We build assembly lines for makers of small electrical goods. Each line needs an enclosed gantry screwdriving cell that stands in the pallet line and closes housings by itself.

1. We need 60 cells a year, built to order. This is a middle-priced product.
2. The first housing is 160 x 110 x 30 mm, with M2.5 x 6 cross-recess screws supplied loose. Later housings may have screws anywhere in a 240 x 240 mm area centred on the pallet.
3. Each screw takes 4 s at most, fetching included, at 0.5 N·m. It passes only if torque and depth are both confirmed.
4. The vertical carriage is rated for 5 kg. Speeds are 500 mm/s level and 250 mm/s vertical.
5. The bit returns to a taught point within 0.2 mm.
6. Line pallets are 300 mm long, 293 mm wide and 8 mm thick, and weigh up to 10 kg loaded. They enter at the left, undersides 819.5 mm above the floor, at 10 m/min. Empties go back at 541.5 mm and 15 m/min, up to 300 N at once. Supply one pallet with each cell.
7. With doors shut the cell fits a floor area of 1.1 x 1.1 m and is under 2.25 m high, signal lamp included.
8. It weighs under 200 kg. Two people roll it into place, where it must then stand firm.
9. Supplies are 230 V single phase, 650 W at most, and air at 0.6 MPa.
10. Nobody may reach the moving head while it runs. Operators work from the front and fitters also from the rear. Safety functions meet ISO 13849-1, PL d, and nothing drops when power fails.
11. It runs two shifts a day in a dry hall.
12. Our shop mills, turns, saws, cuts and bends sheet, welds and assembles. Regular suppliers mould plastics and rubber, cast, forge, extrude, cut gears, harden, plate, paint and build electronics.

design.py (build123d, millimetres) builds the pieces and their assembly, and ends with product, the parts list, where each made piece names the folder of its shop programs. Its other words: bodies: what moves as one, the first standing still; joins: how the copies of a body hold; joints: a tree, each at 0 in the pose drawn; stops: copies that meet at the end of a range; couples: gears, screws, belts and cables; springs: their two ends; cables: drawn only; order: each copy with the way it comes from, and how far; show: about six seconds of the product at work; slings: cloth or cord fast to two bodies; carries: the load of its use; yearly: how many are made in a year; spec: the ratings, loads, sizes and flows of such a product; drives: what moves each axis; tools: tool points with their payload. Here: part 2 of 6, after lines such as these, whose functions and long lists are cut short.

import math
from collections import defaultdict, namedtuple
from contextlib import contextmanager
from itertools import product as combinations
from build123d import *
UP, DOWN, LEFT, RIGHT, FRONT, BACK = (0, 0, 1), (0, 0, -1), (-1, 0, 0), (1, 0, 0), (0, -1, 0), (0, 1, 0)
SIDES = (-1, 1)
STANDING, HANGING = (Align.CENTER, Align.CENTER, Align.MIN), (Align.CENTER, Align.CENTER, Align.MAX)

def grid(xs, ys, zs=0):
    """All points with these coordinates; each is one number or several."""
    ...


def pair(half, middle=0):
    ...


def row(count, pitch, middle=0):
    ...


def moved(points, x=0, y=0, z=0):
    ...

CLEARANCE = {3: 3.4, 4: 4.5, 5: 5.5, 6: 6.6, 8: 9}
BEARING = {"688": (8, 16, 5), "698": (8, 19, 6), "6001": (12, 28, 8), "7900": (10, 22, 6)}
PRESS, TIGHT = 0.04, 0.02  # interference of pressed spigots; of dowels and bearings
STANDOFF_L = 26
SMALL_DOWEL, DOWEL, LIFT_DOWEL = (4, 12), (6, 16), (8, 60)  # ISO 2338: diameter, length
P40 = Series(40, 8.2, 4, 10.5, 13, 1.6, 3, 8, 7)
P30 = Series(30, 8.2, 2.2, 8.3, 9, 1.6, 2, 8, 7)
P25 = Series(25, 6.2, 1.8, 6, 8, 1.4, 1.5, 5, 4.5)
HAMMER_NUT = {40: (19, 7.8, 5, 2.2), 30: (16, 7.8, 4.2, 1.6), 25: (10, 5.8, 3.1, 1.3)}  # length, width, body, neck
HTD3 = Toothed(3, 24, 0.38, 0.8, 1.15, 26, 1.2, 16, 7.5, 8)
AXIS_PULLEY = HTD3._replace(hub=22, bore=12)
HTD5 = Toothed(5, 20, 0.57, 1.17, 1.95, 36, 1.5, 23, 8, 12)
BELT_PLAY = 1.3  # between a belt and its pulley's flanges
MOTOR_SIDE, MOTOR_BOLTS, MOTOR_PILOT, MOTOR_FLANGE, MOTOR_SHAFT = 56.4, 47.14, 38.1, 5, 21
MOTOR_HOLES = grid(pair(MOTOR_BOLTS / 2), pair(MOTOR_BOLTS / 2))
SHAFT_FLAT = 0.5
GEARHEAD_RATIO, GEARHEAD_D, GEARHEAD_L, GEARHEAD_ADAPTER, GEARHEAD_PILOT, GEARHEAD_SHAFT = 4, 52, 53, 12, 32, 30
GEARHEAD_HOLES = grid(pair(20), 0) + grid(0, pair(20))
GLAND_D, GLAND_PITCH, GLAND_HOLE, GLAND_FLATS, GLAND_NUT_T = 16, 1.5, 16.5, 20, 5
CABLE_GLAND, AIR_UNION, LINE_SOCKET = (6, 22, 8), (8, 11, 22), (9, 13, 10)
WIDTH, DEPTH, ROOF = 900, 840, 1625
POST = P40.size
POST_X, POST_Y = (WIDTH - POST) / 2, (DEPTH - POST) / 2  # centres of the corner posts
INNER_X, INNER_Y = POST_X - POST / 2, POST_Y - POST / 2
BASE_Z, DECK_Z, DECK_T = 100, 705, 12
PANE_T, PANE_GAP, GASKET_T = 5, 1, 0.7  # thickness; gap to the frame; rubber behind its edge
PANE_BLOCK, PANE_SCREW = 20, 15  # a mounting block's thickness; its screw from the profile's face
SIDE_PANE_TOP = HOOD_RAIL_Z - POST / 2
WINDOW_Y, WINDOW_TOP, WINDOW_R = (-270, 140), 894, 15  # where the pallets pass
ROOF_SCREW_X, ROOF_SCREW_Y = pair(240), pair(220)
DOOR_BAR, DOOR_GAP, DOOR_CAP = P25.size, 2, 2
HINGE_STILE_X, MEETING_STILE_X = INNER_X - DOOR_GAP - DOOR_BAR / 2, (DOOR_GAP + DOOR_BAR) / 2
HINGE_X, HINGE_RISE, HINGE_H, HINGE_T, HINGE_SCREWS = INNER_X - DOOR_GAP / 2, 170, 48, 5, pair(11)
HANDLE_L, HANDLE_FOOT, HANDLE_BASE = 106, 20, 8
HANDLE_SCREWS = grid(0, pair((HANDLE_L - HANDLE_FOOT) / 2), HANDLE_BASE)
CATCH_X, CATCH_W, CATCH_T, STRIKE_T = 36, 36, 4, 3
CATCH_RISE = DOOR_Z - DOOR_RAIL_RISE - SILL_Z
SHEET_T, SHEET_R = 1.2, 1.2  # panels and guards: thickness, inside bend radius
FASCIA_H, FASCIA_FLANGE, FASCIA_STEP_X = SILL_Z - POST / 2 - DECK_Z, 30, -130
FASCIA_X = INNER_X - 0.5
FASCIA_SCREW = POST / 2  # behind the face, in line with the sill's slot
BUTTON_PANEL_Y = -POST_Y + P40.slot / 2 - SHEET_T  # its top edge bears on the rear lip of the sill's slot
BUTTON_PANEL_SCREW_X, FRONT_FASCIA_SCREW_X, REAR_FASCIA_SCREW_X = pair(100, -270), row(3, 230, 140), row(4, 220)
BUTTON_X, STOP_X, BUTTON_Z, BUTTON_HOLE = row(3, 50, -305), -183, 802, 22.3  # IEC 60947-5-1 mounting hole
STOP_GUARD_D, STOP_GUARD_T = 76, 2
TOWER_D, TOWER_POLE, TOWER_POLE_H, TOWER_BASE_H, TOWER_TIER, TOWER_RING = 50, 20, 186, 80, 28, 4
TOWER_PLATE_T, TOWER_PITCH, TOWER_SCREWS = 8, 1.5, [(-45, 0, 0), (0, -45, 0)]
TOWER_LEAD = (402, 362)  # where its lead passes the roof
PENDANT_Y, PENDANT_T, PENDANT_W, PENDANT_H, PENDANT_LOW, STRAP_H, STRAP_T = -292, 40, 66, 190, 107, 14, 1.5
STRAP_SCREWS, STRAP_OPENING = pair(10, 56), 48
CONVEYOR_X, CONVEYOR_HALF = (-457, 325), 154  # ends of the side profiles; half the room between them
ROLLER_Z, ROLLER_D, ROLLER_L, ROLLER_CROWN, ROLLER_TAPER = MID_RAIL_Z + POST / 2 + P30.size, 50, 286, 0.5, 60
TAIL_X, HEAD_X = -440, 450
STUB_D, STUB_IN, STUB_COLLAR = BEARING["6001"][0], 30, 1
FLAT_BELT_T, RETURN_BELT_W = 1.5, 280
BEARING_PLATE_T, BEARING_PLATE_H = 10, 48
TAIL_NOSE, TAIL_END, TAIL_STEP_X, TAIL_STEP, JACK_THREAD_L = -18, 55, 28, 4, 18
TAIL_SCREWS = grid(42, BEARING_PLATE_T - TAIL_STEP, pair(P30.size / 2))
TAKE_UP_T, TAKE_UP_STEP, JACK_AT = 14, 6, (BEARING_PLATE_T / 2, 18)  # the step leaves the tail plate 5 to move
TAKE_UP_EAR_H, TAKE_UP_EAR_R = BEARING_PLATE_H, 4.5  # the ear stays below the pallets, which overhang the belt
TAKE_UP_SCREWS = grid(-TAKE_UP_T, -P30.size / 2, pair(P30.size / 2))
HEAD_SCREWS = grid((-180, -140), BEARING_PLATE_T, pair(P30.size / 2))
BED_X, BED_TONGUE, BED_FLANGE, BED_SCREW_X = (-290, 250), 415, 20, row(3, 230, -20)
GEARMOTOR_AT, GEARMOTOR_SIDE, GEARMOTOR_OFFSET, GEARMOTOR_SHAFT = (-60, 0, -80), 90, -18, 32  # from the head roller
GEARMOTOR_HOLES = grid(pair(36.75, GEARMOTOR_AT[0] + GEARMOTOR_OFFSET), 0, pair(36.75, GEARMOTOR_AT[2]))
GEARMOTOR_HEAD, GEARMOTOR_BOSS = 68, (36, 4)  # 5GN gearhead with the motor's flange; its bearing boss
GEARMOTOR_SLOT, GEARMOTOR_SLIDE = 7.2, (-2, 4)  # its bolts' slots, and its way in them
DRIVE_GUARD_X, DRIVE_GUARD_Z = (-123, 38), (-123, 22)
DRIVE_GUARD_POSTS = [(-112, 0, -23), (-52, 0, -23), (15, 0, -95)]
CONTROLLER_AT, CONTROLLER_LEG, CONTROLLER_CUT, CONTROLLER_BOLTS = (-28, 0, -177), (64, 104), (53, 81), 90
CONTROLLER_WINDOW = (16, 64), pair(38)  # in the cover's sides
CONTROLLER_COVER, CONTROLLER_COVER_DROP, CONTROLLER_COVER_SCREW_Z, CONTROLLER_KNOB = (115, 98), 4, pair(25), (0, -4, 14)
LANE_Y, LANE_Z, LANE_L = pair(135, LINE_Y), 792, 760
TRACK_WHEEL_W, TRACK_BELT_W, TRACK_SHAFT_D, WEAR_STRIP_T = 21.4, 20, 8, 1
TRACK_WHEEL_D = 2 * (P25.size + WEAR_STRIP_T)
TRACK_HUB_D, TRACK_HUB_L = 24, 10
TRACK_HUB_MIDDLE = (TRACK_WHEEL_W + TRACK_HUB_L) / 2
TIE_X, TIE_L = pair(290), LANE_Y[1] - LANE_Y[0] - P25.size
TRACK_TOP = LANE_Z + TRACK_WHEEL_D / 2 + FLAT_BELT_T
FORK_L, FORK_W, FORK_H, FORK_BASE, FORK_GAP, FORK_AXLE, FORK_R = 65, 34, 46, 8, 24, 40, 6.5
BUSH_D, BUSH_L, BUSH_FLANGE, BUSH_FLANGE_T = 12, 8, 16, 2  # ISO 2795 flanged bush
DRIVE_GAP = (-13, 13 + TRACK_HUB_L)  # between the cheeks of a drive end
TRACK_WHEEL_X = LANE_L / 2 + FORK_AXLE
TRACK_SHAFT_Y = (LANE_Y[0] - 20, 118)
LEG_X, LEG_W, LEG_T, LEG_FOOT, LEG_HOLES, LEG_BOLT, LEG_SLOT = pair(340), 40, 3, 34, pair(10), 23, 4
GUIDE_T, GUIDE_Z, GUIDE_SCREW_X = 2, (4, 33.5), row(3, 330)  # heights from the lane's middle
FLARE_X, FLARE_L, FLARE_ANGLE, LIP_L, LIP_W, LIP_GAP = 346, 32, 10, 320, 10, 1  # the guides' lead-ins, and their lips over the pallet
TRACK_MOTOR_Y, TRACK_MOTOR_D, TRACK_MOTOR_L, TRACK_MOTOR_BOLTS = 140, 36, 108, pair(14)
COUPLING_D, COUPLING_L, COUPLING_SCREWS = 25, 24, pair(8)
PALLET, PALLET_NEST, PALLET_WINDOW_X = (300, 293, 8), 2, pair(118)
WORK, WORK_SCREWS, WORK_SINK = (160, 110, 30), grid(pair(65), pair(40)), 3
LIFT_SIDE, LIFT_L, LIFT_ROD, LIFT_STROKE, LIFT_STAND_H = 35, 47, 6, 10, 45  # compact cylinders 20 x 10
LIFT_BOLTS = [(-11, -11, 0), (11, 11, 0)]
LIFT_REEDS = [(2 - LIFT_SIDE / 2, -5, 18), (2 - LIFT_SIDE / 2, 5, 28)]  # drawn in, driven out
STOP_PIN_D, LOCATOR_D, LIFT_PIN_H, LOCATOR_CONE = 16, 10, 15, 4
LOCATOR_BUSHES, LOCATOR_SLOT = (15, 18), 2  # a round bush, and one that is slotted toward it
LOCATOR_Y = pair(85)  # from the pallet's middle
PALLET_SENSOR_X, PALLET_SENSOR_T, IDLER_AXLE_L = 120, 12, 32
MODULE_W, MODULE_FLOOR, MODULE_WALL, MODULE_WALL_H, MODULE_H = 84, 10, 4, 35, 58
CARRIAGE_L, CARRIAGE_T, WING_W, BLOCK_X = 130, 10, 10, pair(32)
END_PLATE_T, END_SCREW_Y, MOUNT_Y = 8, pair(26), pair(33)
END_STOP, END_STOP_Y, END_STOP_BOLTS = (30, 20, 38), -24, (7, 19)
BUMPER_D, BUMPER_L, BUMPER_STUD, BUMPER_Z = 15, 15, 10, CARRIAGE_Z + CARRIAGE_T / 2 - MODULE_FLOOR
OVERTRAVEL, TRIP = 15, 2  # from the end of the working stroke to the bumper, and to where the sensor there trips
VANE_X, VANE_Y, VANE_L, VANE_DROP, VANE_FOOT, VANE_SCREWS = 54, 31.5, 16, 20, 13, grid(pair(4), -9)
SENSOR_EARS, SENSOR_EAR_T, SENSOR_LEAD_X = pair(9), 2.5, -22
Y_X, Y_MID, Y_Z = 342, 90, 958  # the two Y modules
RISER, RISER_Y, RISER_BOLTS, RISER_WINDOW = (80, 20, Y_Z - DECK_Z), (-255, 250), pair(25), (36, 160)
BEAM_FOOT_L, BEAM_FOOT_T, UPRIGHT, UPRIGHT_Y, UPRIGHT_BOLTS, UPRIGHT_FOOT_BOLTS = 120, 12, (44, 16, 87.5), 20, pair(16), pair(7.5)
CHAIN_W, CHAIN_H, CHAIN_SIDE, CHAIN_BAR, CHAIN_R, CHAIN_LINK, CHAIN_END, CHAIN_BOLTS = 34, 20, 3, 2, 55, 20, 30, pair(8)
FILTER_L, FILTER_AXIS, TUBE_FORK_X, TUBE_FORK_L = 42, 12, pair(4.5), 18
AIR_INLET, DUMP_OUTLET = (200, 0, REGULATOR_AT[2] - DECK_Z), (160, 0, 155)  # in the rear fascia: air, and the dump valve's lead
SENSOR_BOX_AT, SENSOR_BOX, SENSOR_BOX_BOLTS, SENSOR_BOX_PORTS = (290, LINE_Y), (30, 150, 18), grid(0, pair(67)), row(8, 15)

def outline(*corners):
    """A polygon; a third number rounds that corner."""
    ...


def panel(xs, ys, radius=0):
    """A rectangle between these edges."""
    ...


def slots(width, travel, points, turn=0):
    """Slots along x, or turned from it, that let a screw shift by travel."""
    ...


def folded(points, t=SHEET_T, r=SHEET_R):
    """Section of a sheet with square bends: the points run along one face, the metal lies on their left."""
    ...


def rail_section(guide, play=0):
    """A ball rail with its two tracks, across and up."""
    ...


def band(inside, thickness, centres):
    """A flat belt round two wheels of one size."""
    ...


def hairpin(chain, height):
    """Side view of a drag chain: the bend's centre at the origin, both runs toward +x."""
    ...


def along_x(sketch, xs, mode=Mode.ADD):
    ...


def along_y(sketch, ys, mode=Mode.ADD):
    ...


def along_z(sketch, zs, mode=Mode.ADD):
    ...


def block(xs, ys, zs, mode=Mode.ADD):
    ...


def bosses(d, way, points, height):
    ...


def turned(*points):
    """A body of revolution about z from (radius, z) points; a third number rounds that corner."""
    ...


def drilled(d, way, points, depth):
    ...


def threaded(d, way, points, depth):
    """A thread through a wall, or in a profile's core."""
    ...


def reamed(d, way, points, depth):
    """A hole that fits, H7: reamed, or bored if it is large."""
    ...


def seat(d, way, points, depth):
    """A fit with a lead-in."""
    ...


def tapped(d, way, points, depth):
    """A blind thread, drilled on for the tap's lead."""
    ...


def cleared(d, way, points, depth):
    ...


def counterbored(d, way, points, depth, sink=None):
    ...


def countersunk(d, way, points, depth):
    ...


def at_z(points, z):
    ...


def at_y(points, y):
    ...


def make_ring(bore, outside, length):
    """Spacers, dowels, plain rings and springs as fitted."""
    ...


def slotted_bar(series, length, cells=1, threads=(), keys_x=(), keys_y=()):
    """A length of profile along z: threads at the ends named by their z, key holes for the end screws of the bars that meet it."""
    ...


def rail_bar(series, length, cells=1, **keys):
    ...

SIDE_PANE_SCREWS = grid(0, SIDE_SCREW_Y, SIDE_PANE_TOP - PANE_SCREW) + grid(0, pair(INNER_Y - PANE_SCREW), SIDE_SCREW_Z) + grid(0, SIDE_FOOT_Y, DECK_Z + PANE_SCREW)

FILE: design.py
def make_side_pane():
    edge, top, window = INNER_Y - PANE_GAP, SIDE_PANE_TOP - PANE_GAP - DECK_Z, WINDOW_TOP - DECK_Z
    with BuildPart() as pane:
        along_x(outline((-edge, PANE_GAP), (WINDOW_Y[0], PANE_GAP), (WINDOW_Y[0], window, WINDOW_R), (WINDOW_Y[1], window, WINDOW_R), (WINDOW_Y[1], PANE_GAP), (edge, PANE_GAP), (edge, top), (-edge, top)), (0, PANE_T))
        cleared(6, RIGHT, moved(SIDE_PANE_SCREWS, x=PANE_T, z=-DECK_Z), PANE_T)  # oversize for M5: acrylic moves with heat
    return pane.part


ROOF_SCREWS = grid(ROOF_SCREW_X, pair(INNER_Y - PANE_SCREW)) + grid(pair(INNER_X - PANE_SCREW), ROOF_SCREW_Y)


def make_roof_pane():
    with BuildPart() as pane:
        along_z(panel(pair(INNER_X - PANE_GAP), pair(INNER_Y - PANE_GAP), 3), (0, PANE_T))
        cleared(6, UP, at_z(ROOF_SCREWS, PANE_T), PANE_T)
        drilled(8, UP, [(*TOWER_LEAD, PANE_T)], PANE_T)
    return pane.part


def make_pane_block():
    """Quarter-turn mounting block; its foot locks behind the lips of a slot along x, its thread runs along y."""
    length, width, body, _ = HAMMER_NUT[POST]
    with BuildPart() as mount:
        along_y(outline((-12, 0), (12, 0), (12, 24, 6), (-12, 24, 6)), pair(PANE_BLOCK / 2))
        bosses(width, DOWN, [(0, 0, 0)], P40.lip)
        along_z(panel(pair(width / 2), pair(length / 2), 3.5), (-P40.lip - 3.5, -P40.lip))
        drilled(5, BACK, [(0, PANE_BLOCK / 2, PANE_SCREW)], PANE_BLOCK)
    return mount.part


def make_pane_foot():
    with BuildPart() as foot:
        block(pair(PANE_BLOCK / 2), pair(18), (0, PANE_BLOCK))
        cleared(5, UP, grid(0, pair(11), PANE_BLOCK), PANE_BLOCK)
        threaded(5, RIGHT, [(PANE_BLOCK / 2, 0, PANE_SCREW)], PANE_BLOCK)
    return foot.part


def make_button_panel():
    with BuildPart() as sheet:
        along_x(folded([(0, FASCIA_H + 3), (0, 0), (FASCIA_FLANGE, 0)]), (-FASCIA_X, FASCIA_STEP_X))
        drilled(BUTTON_HOLE, FRONT, grid(BUTTON_X + [STOP_X], 0, BUTTON_Z - DECK_Z), SHEET_T)
        cleared(5, DOWN, grid(BUTTON_PANEL_SCREW_X, FASCIA_SCREW), SHEET_T)
    return sheet.part


FASCIA_SECTION = [(FASCIA_FLANGE, FASCIA_H), (0, FASCIA_H), (0, 0), (FASCIA_FLANGE, 0)]
BEND_ROOM = SHEET_T + SHEET_R + 0.6  # flanges that meet at a corner end this far from it


def make_front_fascia():
    with BuildPart() as sheet:
        along_x(folded(FASCIA_SECTION), (FASCIA_STEP_X + BEND_ROOM, FASCIA_X))
        along_z(folded([(FASCIA_STEP_X, DEPTH / 2 + BUTTON_PANEL_Y + SHEET_T), (FASCIA_STEP_X, 0), (FASCIA_X, 0)]), (BEND_ROOM, FASCIA_H - BEND_ROOM))
        cleared(5, UP, grid(FRONT_FASCIA_SCREW_X, FASCIA_SCREW, FASCIA_H), FASCIA_H)
    return sheet.part


def make_rear_fascia():
    with BuildPart() as sheet:
        along_x(folded(FASCIA_SECTION), pair(FASCIA_X))
        cleared(5, UP, grid(REAR_FASCIA_SCREW_X, FASCIA_SCREW, FASCIA_H), FASCIA_H)
        drilled(GLAND_HOLE, FRONT, [AIR_INLET, DUMP_OUTLET], SHEET_T)
    return sheet.part


def make_gland(bore, outside, inside):
    """Cable gland or bulkhead union: its hexagon bears on z = 0, its thread passes the wall."""
    with BuildPart() as gland:
        with BuildSketch():
            RegularPolygon(GLAND_FLATS / 2, 6, major_radius=False)
        extrude(amount=GLAND_NUT_T)
        turned((0, -inside), (GLAND_D / 2, -inside), (GLAND_D / 2, outside, 3), (0, outside))
        Hole(bore / 2)
    return gland.part


def make_line_socket():
    shell, (bore, outside, inside) = make_gland(*LINE_SOCKET), LINE_SOCKET
    with BuildPart() as socket:
        add(shell)
        bosses(bore, UP, [(0, 0, -inside)], inside + outside - 3)
        drilled(1, UP, grid(pair(1.8), pair(1.8), outside - 3), 6)
    return socket.part


def make_gland_nut():
    with BuildPart() as nut:
        with BuildSketch():
            RegularPolygon(GLAND_FLATS / 2 + 1, 6, major_radius=False)
            Circle(GLAND_D / 2, mode=Mode.SUBTRACT)
        extrude(amount=-GLAND_NUT_T)
    return nut.part


HINGE_FRAME_SCREWS = grid(HINGE_X - POST_X, 0, HINGE_SCREWS)
HINGE_DOOR_SCREWS = grid(HINGE_X - HINGE_STILE_X, 0, HINGE_SCREWS)


def make_frame_leaf():
    """Hinge leaf with the outer knuckles and the pin, which lies on z; the leaf's back is at +y."""
    with BuildPart() as leaf:
        along_y(panel((-31, 0), pair(HINGE_H / 2), 2), (0, HINGE_T))
        Cylinder(HINGE_T, HINGE_H)
        block((-HINGE_T - 0.3, HINGE_T), pair(HINGE_T), pair(HINGE_H / 6), Mode.SUBTRACT)
        Cylinder(2, HINGE_H)
        countersunk(5, FRONT, HINGE_FRAME_SCREWS, HINGE_T)
    return leaf.part


def make_door_leaf():
    with BuildPart() as leaf:
        along_y(panel((HINGE_T + 0.3, 22), pair(HINGE_H / 2), 2), (0, HINGE_T))
        block((0, 8), (0, HINGE_T), pair(HINGE_H / 6 - 0.05))
        Cylinder(HINGE_T, HINGE_H / 3 - 0.1)
        Hole(2.03)
        countersunk(4, FRONT, HINGE_DOOR_SCREWS, HINGE_T)
    return leaf.part


def make_handle():
    """Bridge handle whose grip leans toward +x, away from the other door."""
    with BuildPart() as handle:
        along_y(outline((10, 26, 3), (30, 24, 4), (30, 36, 4), (10, 36, 2)), pair(HANDLE_L / 2))
        for _, y, _ in HANDLE_SCREWS:
            along_y(outline((-10, 0), (11, 0), (11, 12), (22, 26), (22, 34), (7, 34), (7, HANDLE_BASE), (-10, HANDLE_BASE)), pair(HANDLE_FOOT / 2, y))
        cleared(4, UP, HANDLE_SCREWS, HANDLE_BASE)
    return handle.part


def make_handle_cap():
    with BuildPart() as cap:
        along_y(outline((-10, 0), (7, 0), (7, 26), (-6, 26, 8)), pair(HANDLE_FOOT / 2))
        drilled(9, DOWN, [(0, 0, 0)], 20)
    return cap.part


def door_fitting(gap):
    """A catch or switch: its plate lies on the inside of a rail, its head reaches over the rail toward the door at -y."""
    with BuildPart() as fitting:
        along_y(panel(pair(CATCH_W / 2), (-10, CATCH_RISE + 10), 3), (0, CATCH_T))
        block(pair(CATCH_W / 2 - 3), (DOOR_BAR + STRIKE_T + gap - POST, 0), pair(10, CATCH_RISE))
        cleared(5, BACK, [(0, CATCH_T, 0)], CATCH_T)
    return fitting.part


def make_door_catch():
    return door_fitting(0)


def make_door_switch():
    return door_fitting(2)


def make_strike():
    with BuildPart() as strike:
        along_y(panel(pair(CATCH_W / 2), pair(10), 2), (0, STRIKE_T))
        countersunk(4, BACK, [(0, STRIKE_T, 0)], STRIKE_T)
    return strike.part


def make_button_barrel():
    with BuildPart() as barrel:
        turned((0, -16), (11, -16), (11, 0), (14.75, 0), (14.75, 8), (13, 11), (11.3, 11), (11.3, 4), (0, 4))
    return barrel.part


def make_button_lens():
    with BuildPart() as lens:
        turned((0, 4), (11.25, 4), (11.25, 11.5, 1), (0, 11.5))
    return lens.part


def make_button_nut():
    with BuildPart() as nut:
        with BuildSketch():
            RegularPolygon(15, 12)
            Circle(11, mode=Mode.SUBTRACT)
        extrude(amount=-6)
    return nut.part


def make_contact_block():
    with BuildPart() as contacts:
        block(pair(15), pair(20), (-52, -12))
        drilled(22, UP, [(0, 0, -12)], 4)
        for y in pair(15):
            block(pair(15), pair(5, y), (-52, -42), Mode.SUBTRACT)
        drilled(5.5, DOWN, grid(pair(8), pair(15), -42), 3)
    return contacts.part


def make_stop_head():
    with BuildPart() as head:
        turned((0, 4), (11.25, 4), (11.25, 20), (19, 22), (19, 30, 4), (0, 33))
    return head.part


def make_stop_guard():
    with BuildPart() as guard:
        r = STOP_GUARD_D / 2
        turned((BUTTON_HOLE / 2, 0), (r - 4, 0), (r, 24), (r - 3, 24), (r - 6.5, STOP_GUARD_T), (BUTTON_HOLE / 2, STOP_GUARD_T))
        along_x(outline((-17, 10, 4), (17, 10, 4), (24, 25), (-24, 25)), (-r, -r / 2), Mode.SUBTRACT)  # a gap for the fingers that twist it free
    return guard.part


def make_tower_plate():
    half, arm = POST / 2, TOWER_SCREWS[0][0] - 12
    with BuildPart() as plate:
        along_z(outline((half, half, 3), (arm, half, 3), (arm, -half, 3), (-half, -half, 3), (-half, arm, 3), (half, arm, 3)), (0, TOWER_PLATE_T))
        threaded(16, UP, [(0, 0, TOWER_PLATE_T)], TOWER_PLATE_T)
        cleared(6, UP, at_z(TOWER_SCREWS, TOWER_PLATE_T), TOWER_PLATE_T)
    return plate.part


def make_tower_base():
    r, top = TOWER_D / 2, TOWER_POLE_H + TOWER_BASE_H
    with BuildPart() as base:
        turned((6, 0.5 - TOWER_PLATE_T), (8, 0.5 - TOWER_PLATE_T), (8, 0), (TOWER_POLE / 2, 0), (TOWER_POLE / 2, TOWER_POLE_H - 3), (r, TOWER_POLE_H + 2, 4), (r, top), (r - 3, top), (r - 3, TOWER_POLE_H + 5), (6, TOWER_POLE_H))
        drilled(3, LEFT, grid(-r, pair(4), TOWER_POLE_H + 36), 4)  # buzzer
    return base.part


def make_tower_lens():
    return make_ring(TOWER_D - 6, TOWER_D, TOWER_TIER)


def make_tower_ring():
    return make_ring(TOWER_D - 16, TOWER_D + 0.6, TOWER_RING)


def make_tower_cap():
    with BuildPart() as cap:
        turned((0, 0), (TOWER_D / 2, 0), (TOWER_D / 2, 12, 3), (0, 13))
    return cap.part


def make_pendant_case():
    """Hangs with its shoulders on z = 0, the keys toward -x."""
    half, low, top = PENDANT_W / 2, -PENDANT_LOW, PENDANT_H - PENDANT_LOW
    with BuildPart() as case:
        along_x(outline((-half, low, 8), (half, low, 8), (half, 0), (half + 3, 0), (half + 3, top, 8), (-half - 3, top, 8), (-half - 3, 0), (-half, 0)), (-PENDANT_T, 0))
        along_x(panel(pair(half - 4), (low + 5, top - 5), 4), (-PENDANT_T, 2 - PENDANT_T), Mode.SUBTRACT)
        bosses(16, BACK, [(-PENDANT_T / 2, half + 3, 36)], 4)  # mode key
        along_y(panel(pair(8, -PENDANT_T / 2), (3, 25), 3), (half + 3, half + 7))  # enabling switch
    return case.part


def make_pendant_stop():
    with BuildPart() as button:
        turned((0, 0), (8, 0), (8, 5), (12, 6), (12, 13, 3), (0, 14))
    return button.part


def make_pendant_keypad():
    half, low, top = PENDANT_W / 2 - 4, 5 - PENDANT_LOW, PENDANT_H - PENDANT_LOW - 5
    with BuildPart() as pad:
        along_x(panel(pair(half), (low, top), 4), (0.8 - PENDANT_T, 2 - PENDANT_T))
        block((-PENDANT_T, 1.2 - PENDANT_T), pair(half - 5), (12, top - 8), Mode.SUBTRACT)  # display
        with Locations(*grid(0.6 - PENDANT_T, row(4, 13), row(6, 13, -56))):
            Box(0.8, 10, 9)
    return pad.part


def make_pendant_plug():
    with BuildPart() as plug:
        along_x(outline((-22, 0), (-22, -16), (-8, -34), (-6, -42), (6, -42), (8, -34), (22, -16), (22, 0)), pair(8))
    return plug.part


def make_pendant_strap():
    """One of the two hooks that the pendant hangs in; plug and lead leave between them."""
    half, ear, deep = PENDANT_W / 2 + 1.5, STRAP_SCREWS[1] + 9, PENDANT_T + 1.5
    with BuildPart() as strap:
        along_z(folded([(0, -ear), (0, -half), (-deep, -half), (-deep, -STRAP_OPENING / 2)], STRAP_T, STRAP_T), pair(STRAP_H / 2))
        cleared(5, RIGHT, grid(0, [-y for y in STRAP_SCREWS]), STRAP_T)
    return strap.part


# ================================================================ toothed belts
def make_pulley(form, width):
    """Flanged pulley, its hub's end on z = 0; the set screw lies along +x."""
    tip = form.pitch * form.teeth / (2 * math.pi) - form.land
    face = (form.hub_l + form.flange_t, form.hub_l + form.flange_t + width + BELT_PLAY)
    groove = outline((0.3, 0.4 * form.pitch), (-form.depth - 0.1, 0.22 * form.pitch), (-form.depth - 0.1, -0.22 * form.pitch), (0.3, -0.4 * form.pitch))
    with BuildPart() as pulley:
        with BuildSketch(Plane.XY.offset(face[0])):
            Circle(tip)
            with PolarLocations(tip, form.teeth):
                add(groove, mode=Mode.SUBTRACT)
        extrude(amount=face[1] - face[0])
        bosses(form.flange, UP, grid(0, 0, (form.hub_l, face[1])), form.flange_t)
        bosses(form.hub, UP, [(0, 0, 0)], form.hub_l)
        drilled(form.bore, DOWN, [(0, 0, 0)], face[1] + form.flange_t)
        drilled(4, RIGHT, [(form.hub / 2, 0, form.hub_l / 2)], form.hub / 2)
    return pulley.part


def belt_middle(form, width):
    """From a pulley's hub end to the middle of its belt."""
    return form.hub_l + form.flange_t + (width + BELT_PLAY) / 2


def make_toothed_belt(form, width, centres, idler=None):
    """Round a pulley at the origin and a like pulley, or a plain idler of that pitch radius, at -x; the run at +y lies along x."""
    r1 = form.pitch * form.teeth / (2 * math.pi)
    r2 = idler or r1
    lean = 2 * math.atan((r1 - r2) / centres)
    wrap1, wrap2 = r1 * (math.pi + lean), r2 * (math.pi - lean)
    length = 2 * centres + wrap1 + wrap2

    def point(s, out):  # s along the pitch line, from where the straight run leaves the pulley
        s %= length
        if s <= centres:
            return -s, r1 + out
        if s <= centres + wrap2:
            turn = (s - centres) / r2
            return -centres - (r2 + out) * math.sin(turn), r1 - r2 + (r2 + out) * math.cos(turn)
        rest = length - s
        turn, run = min(rest, wrap1) / r1, max(rest - wrap1, 0)
        return (r1 + out) * math.sin(turn) + run * math.cos(turn), (r1 + out) * math.cos(turn) - run * math.sin(turn)

    ahead = round(centres / form.pitch) + 3
    teeth = [k * form.pitch for k in range(ahead + 1 - math.floor(length / form.pitch + 0.01), ahead + 1)]
    tooth = [(-0.33, 0), (-0.18, 1), (0.18, 1), (0.33, 0)]
    inside = [(*point(s + u * form.pitch, -form.land + 0.02 - deep * form.depth), 0) for s in teeth for u, deep in tooth]
    back = [point(s, form.back) for s in (0, centres, centres + wrap2 / 2, centres + wrap2, length - wrap1, length - wrap1 / 2)]
    with BuildPart() as belt:
        with BuildLine() as outside:
            Line(*back[:2])
            ThreePointArc(*back[1:4])
            Line(*back[3:5])
            ThreePointArc(*back[4:], back[0])
        extrude(Plane.XY.offset(-width / 2) * Face(outside.wire(), [Wire.make_polygon(inside)]), amount=width, dir=UP, clean=False)
    return belt.part


def shaft_with_flat(d, zs, flat_from):
    """Feature: a motor shaft along z, with its flat toward +x."""
    bosses(d, UP, [(0, 0, zs[0])], zs[1] - zs[0])
    block((d / 2 - SHAFT_FLAT, d), pair(d), (flat_from, zs[1]), Mode.SUBTRACT)


# ================================================================ return conveyor
def make_conveyor_side():
    return slotted_bar(P30, CONVEYOR_X[1] - CONVEYOR_X[0], 2, threads=[0])


def make_slider_bed():
    with BuildPart() as bed:
        along_x(folded([(CONVEYOR_HALF, -BED_FLANGE), (CONVEYOR_HALF, 0), (-CONVEYOR_HALF, 0), (-CONVEYOR_HALF, -BED_FLANGE)]), BED_X)
        block((BED_X[1], BED_TONGUE), pair(RETURN_BELT_W / 2), (-SHEET_T, 0))
        cleared(5, BACK, grid(BED_SCREW_X, CONVEYOR_HALF, (P30.size - ROLLER_D) / 2), 2 * CONVEYOR_HALF)
    return bed.part


ROLLER_END = [(ROLLER_D / 2, ROLLER_L / 2 - ROLLER_TAPER), (ROLLER_D / 2 - ROLLER_CROWN, ROLLER_L / 2 - 1), (ROLLER_D / 2 - ROLLER_CROWN - 1, ROLLER_L / 2)]


def make_roller():
    with BuildPart() as roller:
        turned((0, -ROLLER_L / 2), *[(r, -z) for r, z in ROLLER_END[::-1]], *ROLLER_END, (0, ROLLER_L / 2))
        for way, z in zip((DOWN, UP), pair(ROLLER_L / 2)):
            seat(STUB_D, way, [(0, 0, z)], STUB_IN + 1)
            drilled(STUB_D - 0.3, way, [(0, 0, z)], STUB_IN + 4)
    return roller.part


STUB_JOURNAL = BEARING["6001"][2] + 1
DRIVE_STUB_JOURNAL, DRIVE_STUB_FLAT = GEARMOTOR_SHAFT, STUB_COLLAR + BEARING_PLATE_T + 1


def stub_profile(journal):
    """From the end that is pressed into the roller, past the collar on z = 0, to the journal's end."""
    r, tight, fit, end = STUB_D / 2, (STUB_D + PRESS) / 2, (STUB_D + 0.01) / 2, STUB_COLLAR + journal
    return [(r - 0.5, -STUB_IN), (tight, 1 - STUB_IN), (tight, 0), (r + 2, 0), (r + 2, STUB_COLLAR), (fit, STUB_COLLAR), (fit, end - 0.5), (r - 0.5, end)]


def make_roller_stub():
    with BuildPart() as stub:
        turned((0, -STUB_IN), *stub_profile(STUB_JOURNAL), (0, STUB_COLLAR + STUB_JOURNAL))
    return stub.part


def make_drive_stub():
    end = STUB_COLLAR + DRIVE_STUB_JOURNAL
    with BuildPart() as stub:
        turned((0, -STUB_IN), *stub_profile(DRIVE_STUB_JOURNAL), (0, end))
        block((STUB_D / 2 - SHAFT_FLAT, STUB_D), pair(STUB_D), (DRIVE_STUB_FLAT, end), Mode.SUBTRACT)
    return stub.part


def bearing_seat():
    """Feature: the seat of a roller bearing at the origin, open toward the roller at +y."""
    _, outside, width = BEARING["6001"]
    seat(outside - TIGHT, BACK, [(0, BEARING_PLATE_T, 0)], width)
    drilled(outside - 4, BACK, [(0, BEARING_PLATE_T, 0)], BEARING_PLATE_T)


def make_tail_plate():
    """Slides in the side's slots; its step lets a spanner past the belt's edge."""
    with BuildPart() as plate:
        along_y(panel((TAIL_NOSE, TAIL_END), pair(BEARING_PLATE_H / 2), 2), (0, BEARING_PLATE_T))
        block((TAIL_STEP_X, TAIL_END), (BEARING_PLATE_T - TAIL_STEP, BEARING_PLATE_T), pair(BEARING_PLATE_H / 2), Mode.SUBTRACT)
        bearing_seat()
        cleared(5, BACK, TAIL_SCREWS, BEARING_PLATE_T - TAIL_STEP)
        tapped(5, LEFT, [(TAIL_NOSE, *JACK_AT)], JACK_THREAD_L)
    return plate.part


def make_take_up_block():
    """Closes a side's end; its screw, turned from outside, draws the tail plate out to tighten and track the belt."""
    half = [(-P30.size, P30.size), (-P30.wall, P30.size), (-P30.wall, TAKE_UP_EAR_H / 2, TAKE_UP_EAR_R), (BEARING_PLATE_T, TAKE_UP_EAR_H / 2)]
    with BuildPart() as jack:
        along_x(outline(*half, *[(y, -z, *radius) for y, z, *radius in reversed(half)]), (-TAKE_UP_T, 0))
        block((-TAKE_UP_STEP, 0), (0, BEARING_PLATE_T), pair(P30.size), Mode.SUBTRACT)
        countersunk(8, LEFT, TAKE_UP_SCREWS, TAKE_UP_T)
        cleared(5, LEFT, [(-TAKE_UP_T, *JACK_AT)], TAKE_UP_T - TAKE_UP_STEP)
    return jack.part

def make_head_plate():
    with BuildPart() as plate:
        along_y(panel((HEAD_SCREWS[0][0] - 15, DRIVE_GUARD_X[1]), pair(BEARING_PLATE_H / 2), 4), (0, BEARING_PLATE_T))
        bearing_seat()
        cleared(5, BACK, HEAD_SCREWS, BEARING_PLATE_T)
    return plate.part


def make_drive_plate():
    left, right, low, half, tip = DRIVE_GUARD_X[0] - 5, DRIVE_GUARD_X[1], DRIVE_GUARD_Z[0] - 4, BEARING_PLATE_H / 2, HEAD_SCREWS[0][0] - 15
    x, _, z = CONTROLLER_AT
    leg, foot = pair(CONTROLLER_LEG[0] / 2, x), z - CONTROLLER_LEG[1] / 2
    with BuildPart() as plate:
        along_y(outline((tip, half, 4), (tip, -half, 4), (left, -half, 4), (left, low, 4), (leg[0], low, 4), (leg[0], foot), (leg[1], foot), (leg[1], low, 4), (right, low, 4), (right, half, 4)), (0, BEARING_PLATE_T))
        along_y(panel(pair(CONTROLLER_CUT[0] / 2, x), pair(CONTROLLER_CUT[1] / 2, z), 2), (0, BEARING_PLATE_T), Mode.SUBTRACT)
        bearing_seat()
        cleared(5, BACK, HEAD_SCREWS, BEARING_PLATE_T)
        for width, points in ((GEARMOTOR_BOSS[0] + 2, [GEARMOTOR_AT]), (GEARMOTOR_SLOT, GEARMOTOR_HOLES)):  # the motor slides to tighten its belt
            along_y(slots(width, GEARMOTOR_SLIDE[1] - GEARMOTOR_SLIDE[0], [(u + sum(GEARMOTOR_SLIDE) / 2, v) for u, _, v in points]), (0, BEARING_PLATE_T), Mode.SUBTRACT)
        threaded(4, FRONT, DRIVE_GUARD_POSTS + grid(x, 0, pair(CONTROLLER_BOLTS / 2, z)), BEARING_PLATE_T)
        for way, edge in zip((LEFT, RIGHT), leg):
            threaded(3, way, moved(grid(edge, BEARING_PLATE_T / 2, CONTROLLER_COVER_SCREW_Z), z=z - CONTROLLER_COVER_DROP), (CONTROLLER_LEG[0] - CONTROLLER_CUT[0]) / 2)
    return plate.part


def guard_tray(xs, zs, deep, posts):
    """A cover with four flanges: its inner face on y = 0, the flanges toward +y."""
    inner_x, inner_z = (xs[0] + BEND_ROOM, xs[1] - BEND_ROOM), (zs[0] + BEND_ROOM, zs[1] - BEND_ROOM)
    with BuildPart() as tray:
        along_z(folded([(xs[0], deep), (xs[0], -SHEET_T), (xs[1], -SHEET_T), (xs[1], deep)]), inner_z)
        along_x(folded([(deep, zs[1]), (-SHEET_T, zs[1]), (-SHEET_T, zs[0]), (deep, zs[0])]), inner_x)
        cleared(4, BACK, at_y(posts, 0), SHEET_T)
    return tray.part


def make_drive_guard():
    return guard_tray(DRIVE_GUARD_X, DRIVE_GUARD_Z, STANDOFF_L - 0.5, DRIVE_GUARD_POSTS)


def make_controller_cover():
    # two like angles, welded at their corners, make the box round the speed controller
    half, tall, front = CONTROLLER_LEG[0] / 2 + SHEET_T, CONTROLLER_COVER[1] / 2, BEARING_PLATE_T + 1
    with BuildPart() as cover:
        along_y(folded([(-half, tall), (-half, -tall), (half - SHEET_T, -tall)]), (front, CONTROLLER_COVER[0]))
        block((-half, SHEET_T - half), (0, front), (BEND_ROOM - tall, tall))
        along_x(panel(*CONTROLLER_WINDOW, 2), (-half, SHEET_T - half), Mode.SUBTRACT)
        cleared(3, LEFT, grid(-half, BEARING_PLATE_T / 2, CONTROLLER_COVER_SCREW_Z), SHEET_T)
    return cover.part


def make_speed_controller():
    """Its front stands on y = 0 and faces -y."""
    with BuildPart() as case:
        along_y(panel(pair(30), pair(50), 2), (-4, 0))
        along_y(panel(pair(26), pair(40), 2), (0, 110))
        cleared(4, FRONT, grid(0, -4, pair(CONTROLLER_BOLTS / 2)), 4)
        block(pair(8), (-8, -4), (-32, -10))  # run switch
        bosses(6, FRONT, [CONTROLLER_KNOB], 10)
    return case.part


def make_controller_knob():
    with BuildPart() as knob:
        turned((3 - PRESS, 0), (9, 0), (9, 2), (6.5, 3), (6, 14, 1), (0, 14), (0, 11), (3 - PRESS, 11))
    return knob.part


def make_gearmotor():
    """Gearhead and motor behind the face z = 0; the output shaft stands at the origin."""
    centre = (GEARMOTOR_OFFSET, 0, 0)
    with BuildPart() as motor:
        along_z(panel(pair(GEARMOTOR_SIDE / 2, GEARMOTOR_OFFSET), pair(GEARMOTOR_SIDE / 2), 8), (-GEARMOTOR_HEAD, 0))
        bosses(GEARMOTOR_SIDE - 4, DOWN, [centre], 165)
        bosses(GEARMOTOR_BOSS[0], UP, [(0, 0, 0)], GEARMOTOR_BOSS[1])
        drilled(6.5, UP, [(x - GEARMOTOR_AT[0], z - GEARMOTOR_AT[2], 0) for x, _, z in GEARMOTOR_HOLES], GEARMOTOR_HEAD)
        drilled(HTD5.bore + 0.1, UP, [(0, 0, GEARMOTOR_BOSS[1])], 20 + GEARMOTOR_BOSS[1])
    return motor.part


def make_gearmotor_shaft():
    with BuildPart() as shaft:
        shaft_with_flat(HTD5.bore, (-20, GEARMOTOR_SHAFT), 8)
    return shaft.part


def make_return_belt():
    with BuildPart() as belt:
        along_y(band(ROLLER_D, FLAT_BELT_T, HEAD_X - TAIL_X), pair(RETURN_BELT_W / 2))
    return belt.part


# ================================================================ pallet track
def make_lane():
    return rail_bar(P25, LANE_L, 2, keys_x=[(y, LANE_L / 2 + x) for x in TIE_X for y in row(2, P25.size)])


def make_track_tie():
    """Holds the lanes at their gauge, and square to the drive shaft."""
    return rail_bar(P25, TIE_L, 2)


def make_wear_strip():
    """Slides into a lane's upper slot; the belt runs on it."""
    neck, foot = P25.slot / 2 - 0.05, P25.room - 1
    side = [(TRACK_BELT_W / 2 + 1, WEAR_STRIP_T), (TRACK_BELT_W / 2 + 1, 0), (neck, 0), (neck, -P25.lip), (foot, -P25.lip), (foot, -P25.lip - 1.5)]
    with BuildPart() as strip:
        along_x(outline(*side, *[(-u, v) for u, v in side[::-1]]), pair(LANE_L / 2))
    return strip.part


def lane_fork(bore, gap, cheek):
    low, high = gap[0] - cheek, gap[1] + cheek
    with BuildPart() as fork:
        along_z(outline((0, low), (FORK_L, low), (FORK_L, gap[0]), (FORK_BASE, gap[0], FORK_R), (FORK_BASE, gap[1], FORK_R), (FORK_L, gap[1]), (FORK_L, high), (0, high)), pair(FORK_H / 2))
        reamed(bore, BACK, [(FORK_AXLE, high, 0)], high - low)
        cleared(5, LEFT, grid(0, 0, row(2, P25.size)), FORK_BASE + 1)
    return fork.part


def make_idler_end():
    return lane_fork(TRACK_SHAFT_D - TIGHT, pair(FORK_GAP / 2), (FORK_W - FORK_GAP) / 2)


def make_drive_end():
    return lane_fork(BUSH_D, DRIVE_GAP, BUSH_L - BUSH_FLANGE_T)


WHEEL_PROFILE = [(TRACK_WHEEL_D / 2 - 0.5, -TRACK_WHEEL_W / 2), (TRACK_WHEEL_D / 2, -4), (TRACK_WHEEL_D / 2, 4), (TRACK_WHEEL_D / 2 - 0.5, TRACK_WHEEL_W / 2)]
HUB_PROFILE = [(TRACK_HUB_D / 2, TRACK_WHEEL_W / 2), (TRACK_HUB_D / 2, TRACK_WHEEL_W / 2 + TRACK_HUB_L - 0.5), (TRACK_HUB_D / 2 - 0.5, TRACK_WHEEL_W / 2 + TRACK_HUB_L)]
IDLER_WHEEL_BORE = TRACK_SHAFT_D + 0.1


def make_track_idler():
    with BuildPart() as wheel:
        turned((IDLER_WHEEL_BORE / 2, -TRACK_WHEEL_W / 2), *WHEEL_PROFILE, (IDLER_WHEEL_BORE / 2, TRACK_WHEEL_W / 2))
    return wheel.part


def make_track_wheel():
    """Its set screw sits in the hub, beside the belt."""
    with BuildPart() as wheel:
        turned((TRACK_SHAFT_D / 2, -TRACK_WHEEL_W / 2), *WHEEL_PROFILE, *HUB_PROFILE, (TRACK_SHAFT_D / 2, HUB_PROFILE[-1][1]))
        threaded(5, RIGHT, [(TRACK_HUB_D / 2, 0, TRACK_HUB_MIDDLE)], (TRACK_HUB_D - TRACK_SHAFT_D) / 2 + 1)
    return wheel.part


TRACK_HUB_Y = [y - side * TRACK_HUB_MIDDLE for side, y in zip(SIDES, LANE_Y)]
TRACK_SHAFT_L, TRACK_SHAFT_LEAD = TRACK_SHAFT_Y[1] - TRACK_SHAFT_Y[0], 0.5
TRACK_SHAFT_FLATS = [pair(4, y - TRACK_SHAFT_Y[0]) for y in TRACK_HUB_Y] + [(TRACK_SHAFT_L - 11, TRACK_SHAFT_L)]  # under both hubs and the coupling


def make_track_shaft():
    r, lead = TRACK_SHAFT_D / 2, TRACK_SHAFT_LEAD
    with BuildPart() as shaft:
        turned((0, 0), (r - lead, 0), (r, 2 * lead), (r, TRACK_SHAFT_L - 2 * lead), (r - lead, TRACK_SHAFT_L), (0, TRACK_SHAFT_L))
        for span in TRACK_SHAFT_FLATS:
            block((r - SHAFT_FLAT, r), pair(r), span, Mode.SUBTRACT)
    return shaft.part


def make_flanged_bush():
    with BuildPart() as bush:
        bore, outside = TRACK_SHAFT_D / 2 + 0.02, (BUSH_D + PRESS) / 2
        turned((bore, -BUSH_FLANGE_T), (BUSH_FLANGE / 2, -BUSH_FLANGE_T), (BUSH_FLANGE / 2, 0), (outside, 0), (outside, BUSH_L - BUSH_FLANGE_T), (bore, BUSH_L - BUSH_FLANGE_T))
    return bush.part


def make_track_belt():
    with BuildPart() as belt:
        along_y(band(TRACK_WHEEL_D, FLAT_BELT_T, 2 * TRACK_WHEEL_X), pair(TRACK_BELT_W / 2))
    return belt.part


LEG_SCREW_Z = LANE_Z - P25.size / 2 - DECK_Z


def make_track_leg():
    with BuildPart() as leg:
        along_x(folded([(0, LEG_SCREW_Z + 10), (0, 0), (LEG_FOOT, 0)], LEG_T, LEG_T), pair(LEG_W / 2))
        cleared(4, FRONT, grid(LEG_HOLES, 0, LEG_SCREW_Z), LEG_T)
        along_z(slots(CLEARANCE[5], LEG_SLOT, grid(LEG_HOLES, LEG_BOLT), 90), (0, LEG_T), Mode.SUBTRACT)  # the track is set to a pallet on the locators
    return leg.part


def make_pallet_guide():
    """Its flared ends lead the pallet in, and its lip keeps the locators from lifting it."""
    angle, lip = math.radians(FLARE_ANGLE), TRACK_TOP - LANE_Z + PALLET[2] + LIP_GAP
    tip = (FLARE_X + FLARE_L * math.cos(angle), FLARE_L * math.sin(angle))
    end = [(FLARE_X, 0, 2 * GUIDE_T), tip, (tip[0] - GUIDE_T * math.sin(angle), tip[1] + GUIDE_T * math.cos(angle)), (FLARE_X - GUIDE_T * math.tan(angle / 2), GUIDE_T, GUIDE_T)]
    with BuildPart() as guide:
        along_z(outline(*end, *[(-x, *rest) for x, *rest in end[::-1]]), GUIDE_Z)
        along_x(folded([(-LIP_W, lip), (0, lip), (0, GUIDE_Z[0])], GUIDE_T, GUIDE_T), pair(LIP_L / 2))
        cleared(4, FRONT, grid(GUIDE_SCREW_X, 0, P25.size / 2), GUIDE_T)
    return guide.part


def make_track_motor_stand():
    height = LANE_Z - DECK_Z
    with BuildPart() as stand:
        along_x(folded([(0, height + 20), (0, 0), (LEG_FOOT, 0)], LEG_T, LEG_T), pair(TRACK_MOTOR_D / 2))
        drilled(14, FRONT, [(0, 0, height)], LEG_T)
        cleared(3, FRONT, grid(0, 0, [height + z for z in TRACK_MOTOR_BOLTS]), LEG_T)
        cleared(5, DOWN, grid(pair(10), LEG_BOLT), LEG_T)
    return stand.part


def make_track_motor():
    with BuildPart() as motor:
        turned((0, -TRACK_MOTOR_L), (15, -TRACK_MOTOR_L), (15, 2 - TRACK_MOTOR_L), (TRACK_MOTOR_D / 2 - 0.5, 2 - TRACK_MOTOR_L), (TRACK_MOTOR_D / 2 - 0.5, -42), (TRACK_MOTOR_D / 2, -42), (TRACK_MOTOR_D / 2, 0), (6.95, 0), (6.95, 2), (4.05, 2), (4.05, -10), (0, -10))
        drilled(3, UP, grid(0, TRACK_MOTOR_BOLTS), 6)
    return motor.part


def make_track_motor_shaft():
    with BuildPart() as shaft:
        shaft_with_flat(TRACK_SHAFT_D, (0, 30), 17)
    return shaft.part


def make_coupling():
    bore, r, end = TRACK_SHAFT_D / 2, COUPLING_D / 2, COUPLING_L / 2
    with BuildPart() as coupling:
        turned((bore, -end), (r, -end), (r, -4), (r - 1, -4), (r - 1, 4), (r, 4), (r, end), (bore, end))
        drilled(4, RIGHT, grid(r, 0, COUPLING_SCREWS), r - 2)
    return coupling.part


def make_lift_stand():
    with BuildPart() as stand:
        Box(LIFT_SIDE, LIFT_SIDE, LIFT_STAND_H, align=STANDING)
        cleared(5, UP, at_z(LIFT_BOLTS, LIFT_STAND_H), LIFT_STAND_H)
        reamed(LIFT_DOWEL[0] - TIGHT, UP, [(0, 0, LIFT_STAND_H)], LIFT_STAND_H)  # one dowel centres deck, stand and cylinder
    return stand.part


LIFT_PORT_Z = (7, LIFT_L - 7)


def make_lift_cylinder():
    with BuildPart() as body:
        along_z(panel(pair(LIFT_SIDE / 2), pair(LIFT_SIDE / 2), 4), (0, LIFT_L))
        drilled(20, UP, [(0, 0, 31)], 6 + LIFT_STROKE)
        drilled(10.06, UP, [(0, 0, LIFT_L)], 16)
        drilled(5, DOWN, LIFT_BOLTS, 12)
        drilled(5, BACK, grid(0, LIFT_SIDE / 2, LIFT_PORT_Z), 5)
        drilled(LIFT_DOWEL[0], DOWN, [(0, 0, 0)], 5)
        for x, y, _ in LIFT_REEDS:
            block(pair(2, x), pair(2, y), (0, LIFT_L), Mode.SUBTRACT)
    return body.part


def make_lift_rod():
    """Piston and rod, driven out."""
    top = LIFT_L + LIFT_ROD + LIFT_STROKE
    with BuildPart() as rod:
        turned((0, 25), (9.97, 25), (9.97, 31), (5, 31), (5, top), (0, top))
        drilled(6, UP, [(0, 0, top)], 12)
    return rod.part


STUD_PROFILE = [(2.4, -10), (3, -9.4), (3, -2), (2.3, -2), (2.3, 0)]  # M6 with its relief
STOP_PIN_PROFILE = STUD_PROFILE + [(STOP_PIN_D / 2, 0), (STOP_PIN_D / 2, LIFT_PIN_H - 1), (STOP_PIN_D / 2 - 1, LIFT_PIN_H)]
LOCATOR_PROFILE = STUD_PROFILE + [(LOCATOR_D / 2 - 0.03, 0), (LOCATOR_D / 2 - 0.03, LIFT_PIN_H - LOCATOR_CONE), (LOCATOR_D / 2 - 2.5, LIFT_PIN_H)]


def lift_pin(profile, d):
    with BuildPart() as pin:
        turned((0, profile[0][1]), *profile, (0, LIFT_PIN_H))
        drilled(3, BACK, [(0, d / 2, 3.5)], d)  # for the bar that tightens it
    return pin.part


def make_stop_pin():
    return lift_pin(STOP_PIN_PROFILE, STOP_PIN_D)


def make_locating_pin():
    return lift_pin(LOCATOR_PROFILE, LOCATOR_D)


def make_air_elbow(throttle=False):
    """Push-in elbow, M5 to 4 mm tube, which leaves toward +x."""
    with BuildPart() as elbow:
        turned((0, -4), (2.5, -4), (2.5, 0), (4.5, 0), (4.5, 14, 2), (0, 14))
        bosses(9, RIGHT, [(0, 0, 9)], 15)
        drilled(4, RIGHT, [(15, 0, 9)], 12)
        drilled(2, DOWN, [(0, 0, -4)], 14)
        drilled(2, RIGHT, [(3, 0, 9)], 3)
        if throttle:
            block(pair(2), pair(0.4), (13, 14), Mode.SUBTRACT)  # the needle's slot
    return elbow.part


def make_tube_fork():
    """Push-in Y with a stem toward -z, which plugs into another fitting."""
    with BuildPart() as fork:
        bosses(4, DOWN, [(0, 0, 0)], 12)
        with BuildSketch():
            SlotCenterToCenter(2 * TUBE_FORK_X[1], 9)
        extrude(amount=TUBE_FORK_L)
        drilled(4, UP, grid(TUBE_FORK_X, 0, TUBE_FORK_L), 12)
    return fork.part


def make_pallet_sensor():
    with BuildPart() as sensor:
        along_y(panel(pair(9), (-18, 12), 2), (0, PALLET_SENSOR_T))
        cleared(4, BACK, [(0, PALLET_SENSOR_T, 0)], PALLET_SENSOR_T)
    return sensor.part


def make_pallet():
    length, width, t = PALLET
    with BuildPart() as pallet:
        along_z(panel(pair(length / 2), pair(width / 2), 10), (0, t))
        along_z(panel(pair(WORK[0] / 2 + 0.1), pair(WORK[1] / 2 + 0.1), 10), (t - PALLET_NEST, t), Mode.SUBTRACT)
        for x in PALLET_WINDOW_X:
            along_z(panel(pair(18, x), pair(100), 10), (0, t), Mode.SUBTRACT)
        for d, y in zip(LOCATOR_BUSHES, LOCATOR_Y):
            seat(d, DOWN, [(0, y, 0)], t)
    return pallet.part


def make_locating_bush():
    with BuildPart() as bush:
        bosses(LOCATOR_BUSHES[0] + PRESS, UP, [(0, 0, 0)], PALLET[2])
        seat(LOCATOR_D, DOWN, [(0, 0, 0)], PALLET[2])
    return bush.part


def make_slotted_bush():
    """Holds the pallet from turning, and leaves the locators' pitch free."""
    with BuildPart() as bush:
        bosses(LOCATOR_BUSHES[1] + PRESS, UP, [(0, 0, 0)], PALLET[2])
        along_z(slots(LOCATOR_D, LOCATOR_SLOT, [(0, 0)], 90), (0, PALLET[2]), Mode.SUBTRACT)
    return bush.part


def make_sensor_box():
    width, length, height = SENSOR_BOX
    with BuildPart() as case:
        along_z(panel(pair(width / 2), pair(length / 2), 4), (0, height))
        bosses(10, UP, grid(0, SENSOR_BOX_PORTS, height), 6)
        cleared(5, UP, at_z(SENSOR_BOX_BOLTS, height), height)
    return case.part


def make_work():
    with BuildPart() as housing:
        along_z(panel(pair(WORK[0] / 2), pair(WORK[1] / 2), 10), (0, WORK[2]))
        along_z(panel(pair(WORK[0] / 2 - 26), pair(WORK[1] / 2 - 4), 4), (3, WORK[2] - 3), Mode.SUBTRACT)
        drilled(8, UP, at_z(WORK_SCREWS, WORK[2]), WORK_SINK)
        drilled(2.5, UP, at_z(WORK_SCREWS, WORK[2]), 16)
    return housing.part


# ================================================================ guides and motors
def rail_holes(guide, length):
    return row(int((length - guide.width) // guide.pitch) + 1, guide.pitch)


def make_rail(guide, length):
    with BuildPart() as rail:
        along_x(rail_section(guide), pair(length / 2))
        counterbored(guide.thread, UP, grid(rail_holes(guide, length), 0, guide.height), guide.height, guide.sink)
    return rail.part


def block_holes(guide):
    return grid(pair(guide.along / 2), pair(guide.across / 2), guide.top)


def make_guide_block(guide):
    steel = guide.block_l / 2 - guide.top / 2.5
    with BuildPart() as runner:
        block(pair(steel), pair(guide.block_w / 2), (guide.gap, guide.top))
        block(pair(guide.block_l / 2), pair(guide.block_w / 2 - 0.3), (guide.gap, guide.top - 0.5))  # end caps with wipers
        along_x(rail_section(guide, 0.02), pair(guide.block_l / 2), Mode.SUBTRACT)
        drilled(guide.thread, UP, block_holes(guide), guide.deep)
    return runner.part


def motor_section():
    """Behind the flange, the corners are cut away for the screws."""
    half, flank = MOTOR_SIDE / 2, MOTOR_BOLTS / 2 - 5
    corner = [(half, flank), (flank + 3, flank), (flank, flank + 3), (flank, half)]
    return outline(*[p for a, b in ((1, 1), (-1, 1), (-1, -1), (1, -1)) for p in [(a * x, b * y) for x, y in corner][:: a * b]])


def make_stepper(length):
    with BuildPart() as case:
        along_z(panel(pair(MOTOR_SIDE / 2), pair(MOTOR_SIDE / 2), 4), (-MOTOR_FLANGE, 0))
        along_z(motor_section(), (-length, -MOTOR_FLANGE))
        bosses(MOTOR_PILOT, UP, [(0, 0, 0)], 1.6)
        drilled(5.1, UP, MOTOR_HOLES, MOTOR_FLANGE)
        drilled(HTD3.bore + 0.06, UP, [(0, 0, 1.6)], length + 1.6)
        drilled(38.6, UP, [(0, 0, -12)], length - 24)  # the stator's bore
    return case.part


def make_rotor(length, tail):
    with BuildPart() as rotor:
        shaft_with_flat(HTD3.bore, (-length - tail, MOTOR_SHAFT), 3)
        bosses(38, DOWN, [(0, 0, -12.05)], length - 24.1)
    return rotor.part


def make_gearhead():
    """Its output face is z = 0; the motor's pilot sits in the adapter at its back."""
    with BuildPart() as case:
        bosses(GEARHEAD_D, DOWN, [(0, 0, 0)], GEARHEAD_L)
        along_z(panel(pair(MOTOR_SIDE / 2), pair(MOTOR_SIDE / 2), 4), (-GEARHEAD_L, GEARHEAD_ADAPTER - GEARHEAD_L))
        bosses(GEARHEAD_PILOT, UP, [(0, 0, 0)], 2)
        drilled(AXIS_PULLEY.bore + 0.06, UP, [(0, 0, 2)], 2 + GEARHEAD_L - MOTOR_SHAFT - 0.2)
        drilled(HTD3.bore + 0.06, DOWN, [(0, 0, -GEARHEAD_L)], MOTOR_SHAFT + 0.2)
        drilled(MOTOR_PILOT, DOWN, [(0, 0, -GEARHEAD_L)], 2)
        drilled(5, UP, GEARHEAD_HOLES, 12)
        drilled(4, DOWN, at_z(MOTOR_HOLES, -GEARHEAD_L), GEARHEAD_ADAPTER)
    return case.part


def make_gearhead_shaft():
    with BuildPart() as shaft:
        shaft_with_flat(AXIS_PULLEY.bore, (MOTOR_SHAFT + 0.3 - GEARHEAD_L, GEARHEAD_SHAFT), 3)
    return shaft.part


def make_motor_end(length, bore_depth):
    """Brake or encoder on the back of a stepper."""
    with BuildPart() as case:
        along_z(motor_section(), (-length, 0))
        drilled(HTD3.bore + 0.5, UP, [(0, 0, 0)], bore_depth)
    return case.part


def make_home_sensor():
    """Slotted optical sensor; the flag passes along x."""
    with BuildPart() as sensor:
        block(pair(13), pair(6), (0, SENSOR_EAR_T))
        block(pair(4), pair(6), (0, 12))
        block(pair(4), pair(2.5), (5, 12), Mode.SUBTRACT)
        cleared(3, UP, grid(SENSOR_EARS, 0, SENSOR_EAR_T), SENSOR_EAR_T)
    return sensor.part


def chain_bolts(chain, fixed):
    end, level = (chain.fixed, -CHAIN_R) if fixed else (chain.moving, CHAIN_R)
    return grid(end - chain.bend - CHAIN_END / 2, CHAIN_BOLTS, level - CHAIN_H / 2 + CHAIN_BAR)


def make_drag_chain(chain):
    bend_links = round(math.pi * CHAIN_R / CHAIN_LINK)
    joints = [Location((0, 0, 0), (0, -180 * k / bend_links, 0)) * Location((0, 0, CHAIN_R)) for k in range(bend_links + 1)]
    for turn, level, end in ((0, CHAIN_R, chain.moving), (180, -CHAIN_R, chain.fixed)):
        joints += [Location((x, 0, level), (0, turn, 0)) for x in range(CHAIN_LINK, int(end - chain.bend - CHAIN_END), CHAIN_LINK)]
    room = CHAIN_W - 2 * CHAIN_SIDE
    with BuildPart() as links:
        along_y(hairpin(chain, CHAIN_H), pair(CHAIN_W / 2))
        along_y(hairpin(chain, CHAIN_H - 2 * CHAIN_BAR), pair(room / 2), Mode.SUBTRACT)
        with Locations(*joints):
            Box(CHAIN_LINK / 2, room, 2 * CHAIN_H, mode=Mode.SUBTRACT)  # between the cross bars
            with Locations((0, 0, -CHAIN_H / 2), (0, 0, CHAIN_H / 2)):
                Box(2, CHAIN_W, CHAIN_H / 2, mode=Mode.SUBTRACT)  # where the links fold
        for fixed in (True, False):
            cleared(3, UP, chain_bolts(chain, fixed), CHAIN_BAR)
            drilled(8, UP, moved(chain_bolts(chain, fixed), z=CHAIN_H - CHAIN_BAR), CHAIN_BAR)
    return links.part


# ================================================================ belt modules
def rail_length(module):
    return module.stroke + 2 * OVERTRAVEL + CARRIAGE_L - 2


def end_stop_x(module):
    return (module.stroke + CARRIAGE_L) / 2 + OVERTRAVEL + BUMPER_L


def end_stop_screws(module):
    return grid([side * (end_stop_x(module) + x) for side in SIDES for x in END_STOP_BOLTS], END_STOP_Y, MODULE_FLOOR)


def sensor_point(module, side):
    """Home lies at the motor's end, the limit at the other."""
    return (side * (module.stroke / 2 + TRIP + VANE_X + VANE_L / 2), VANE_Y, MODULE_FLOOR)


MODULE_SECTION = [(-MODULE_W / 2, 0), (MODULE_W / 2, 0), (MODULE_W / 2, MODULE_WALL_H, 1), (MODULE_W / 2 - MODULE_WALL, MODULE_WALL_H, 1), (MODULE_W / 2 - MODULE_WALL, MODULE_FLOOR),
                  (MODULE_WALL - MODULE_W / 2, MODULE_FLOOR), (MODULE_WALL - MODULE_W / 2, MODULE_WALL_H, 1), (-MODULE_W / 2, MODULE_WALL_H, 1)]
Y_MOUNTS = grid([y - Y_MID for y in RISER_Y], MOUNT_Y, MODULE_FLOOR)
X_MOUNTS = grid([x + dx for x in pair(Y_X) for dx in UPRIGHT_BOLTS], MOUNT_Y, MODULE_FLOOR)
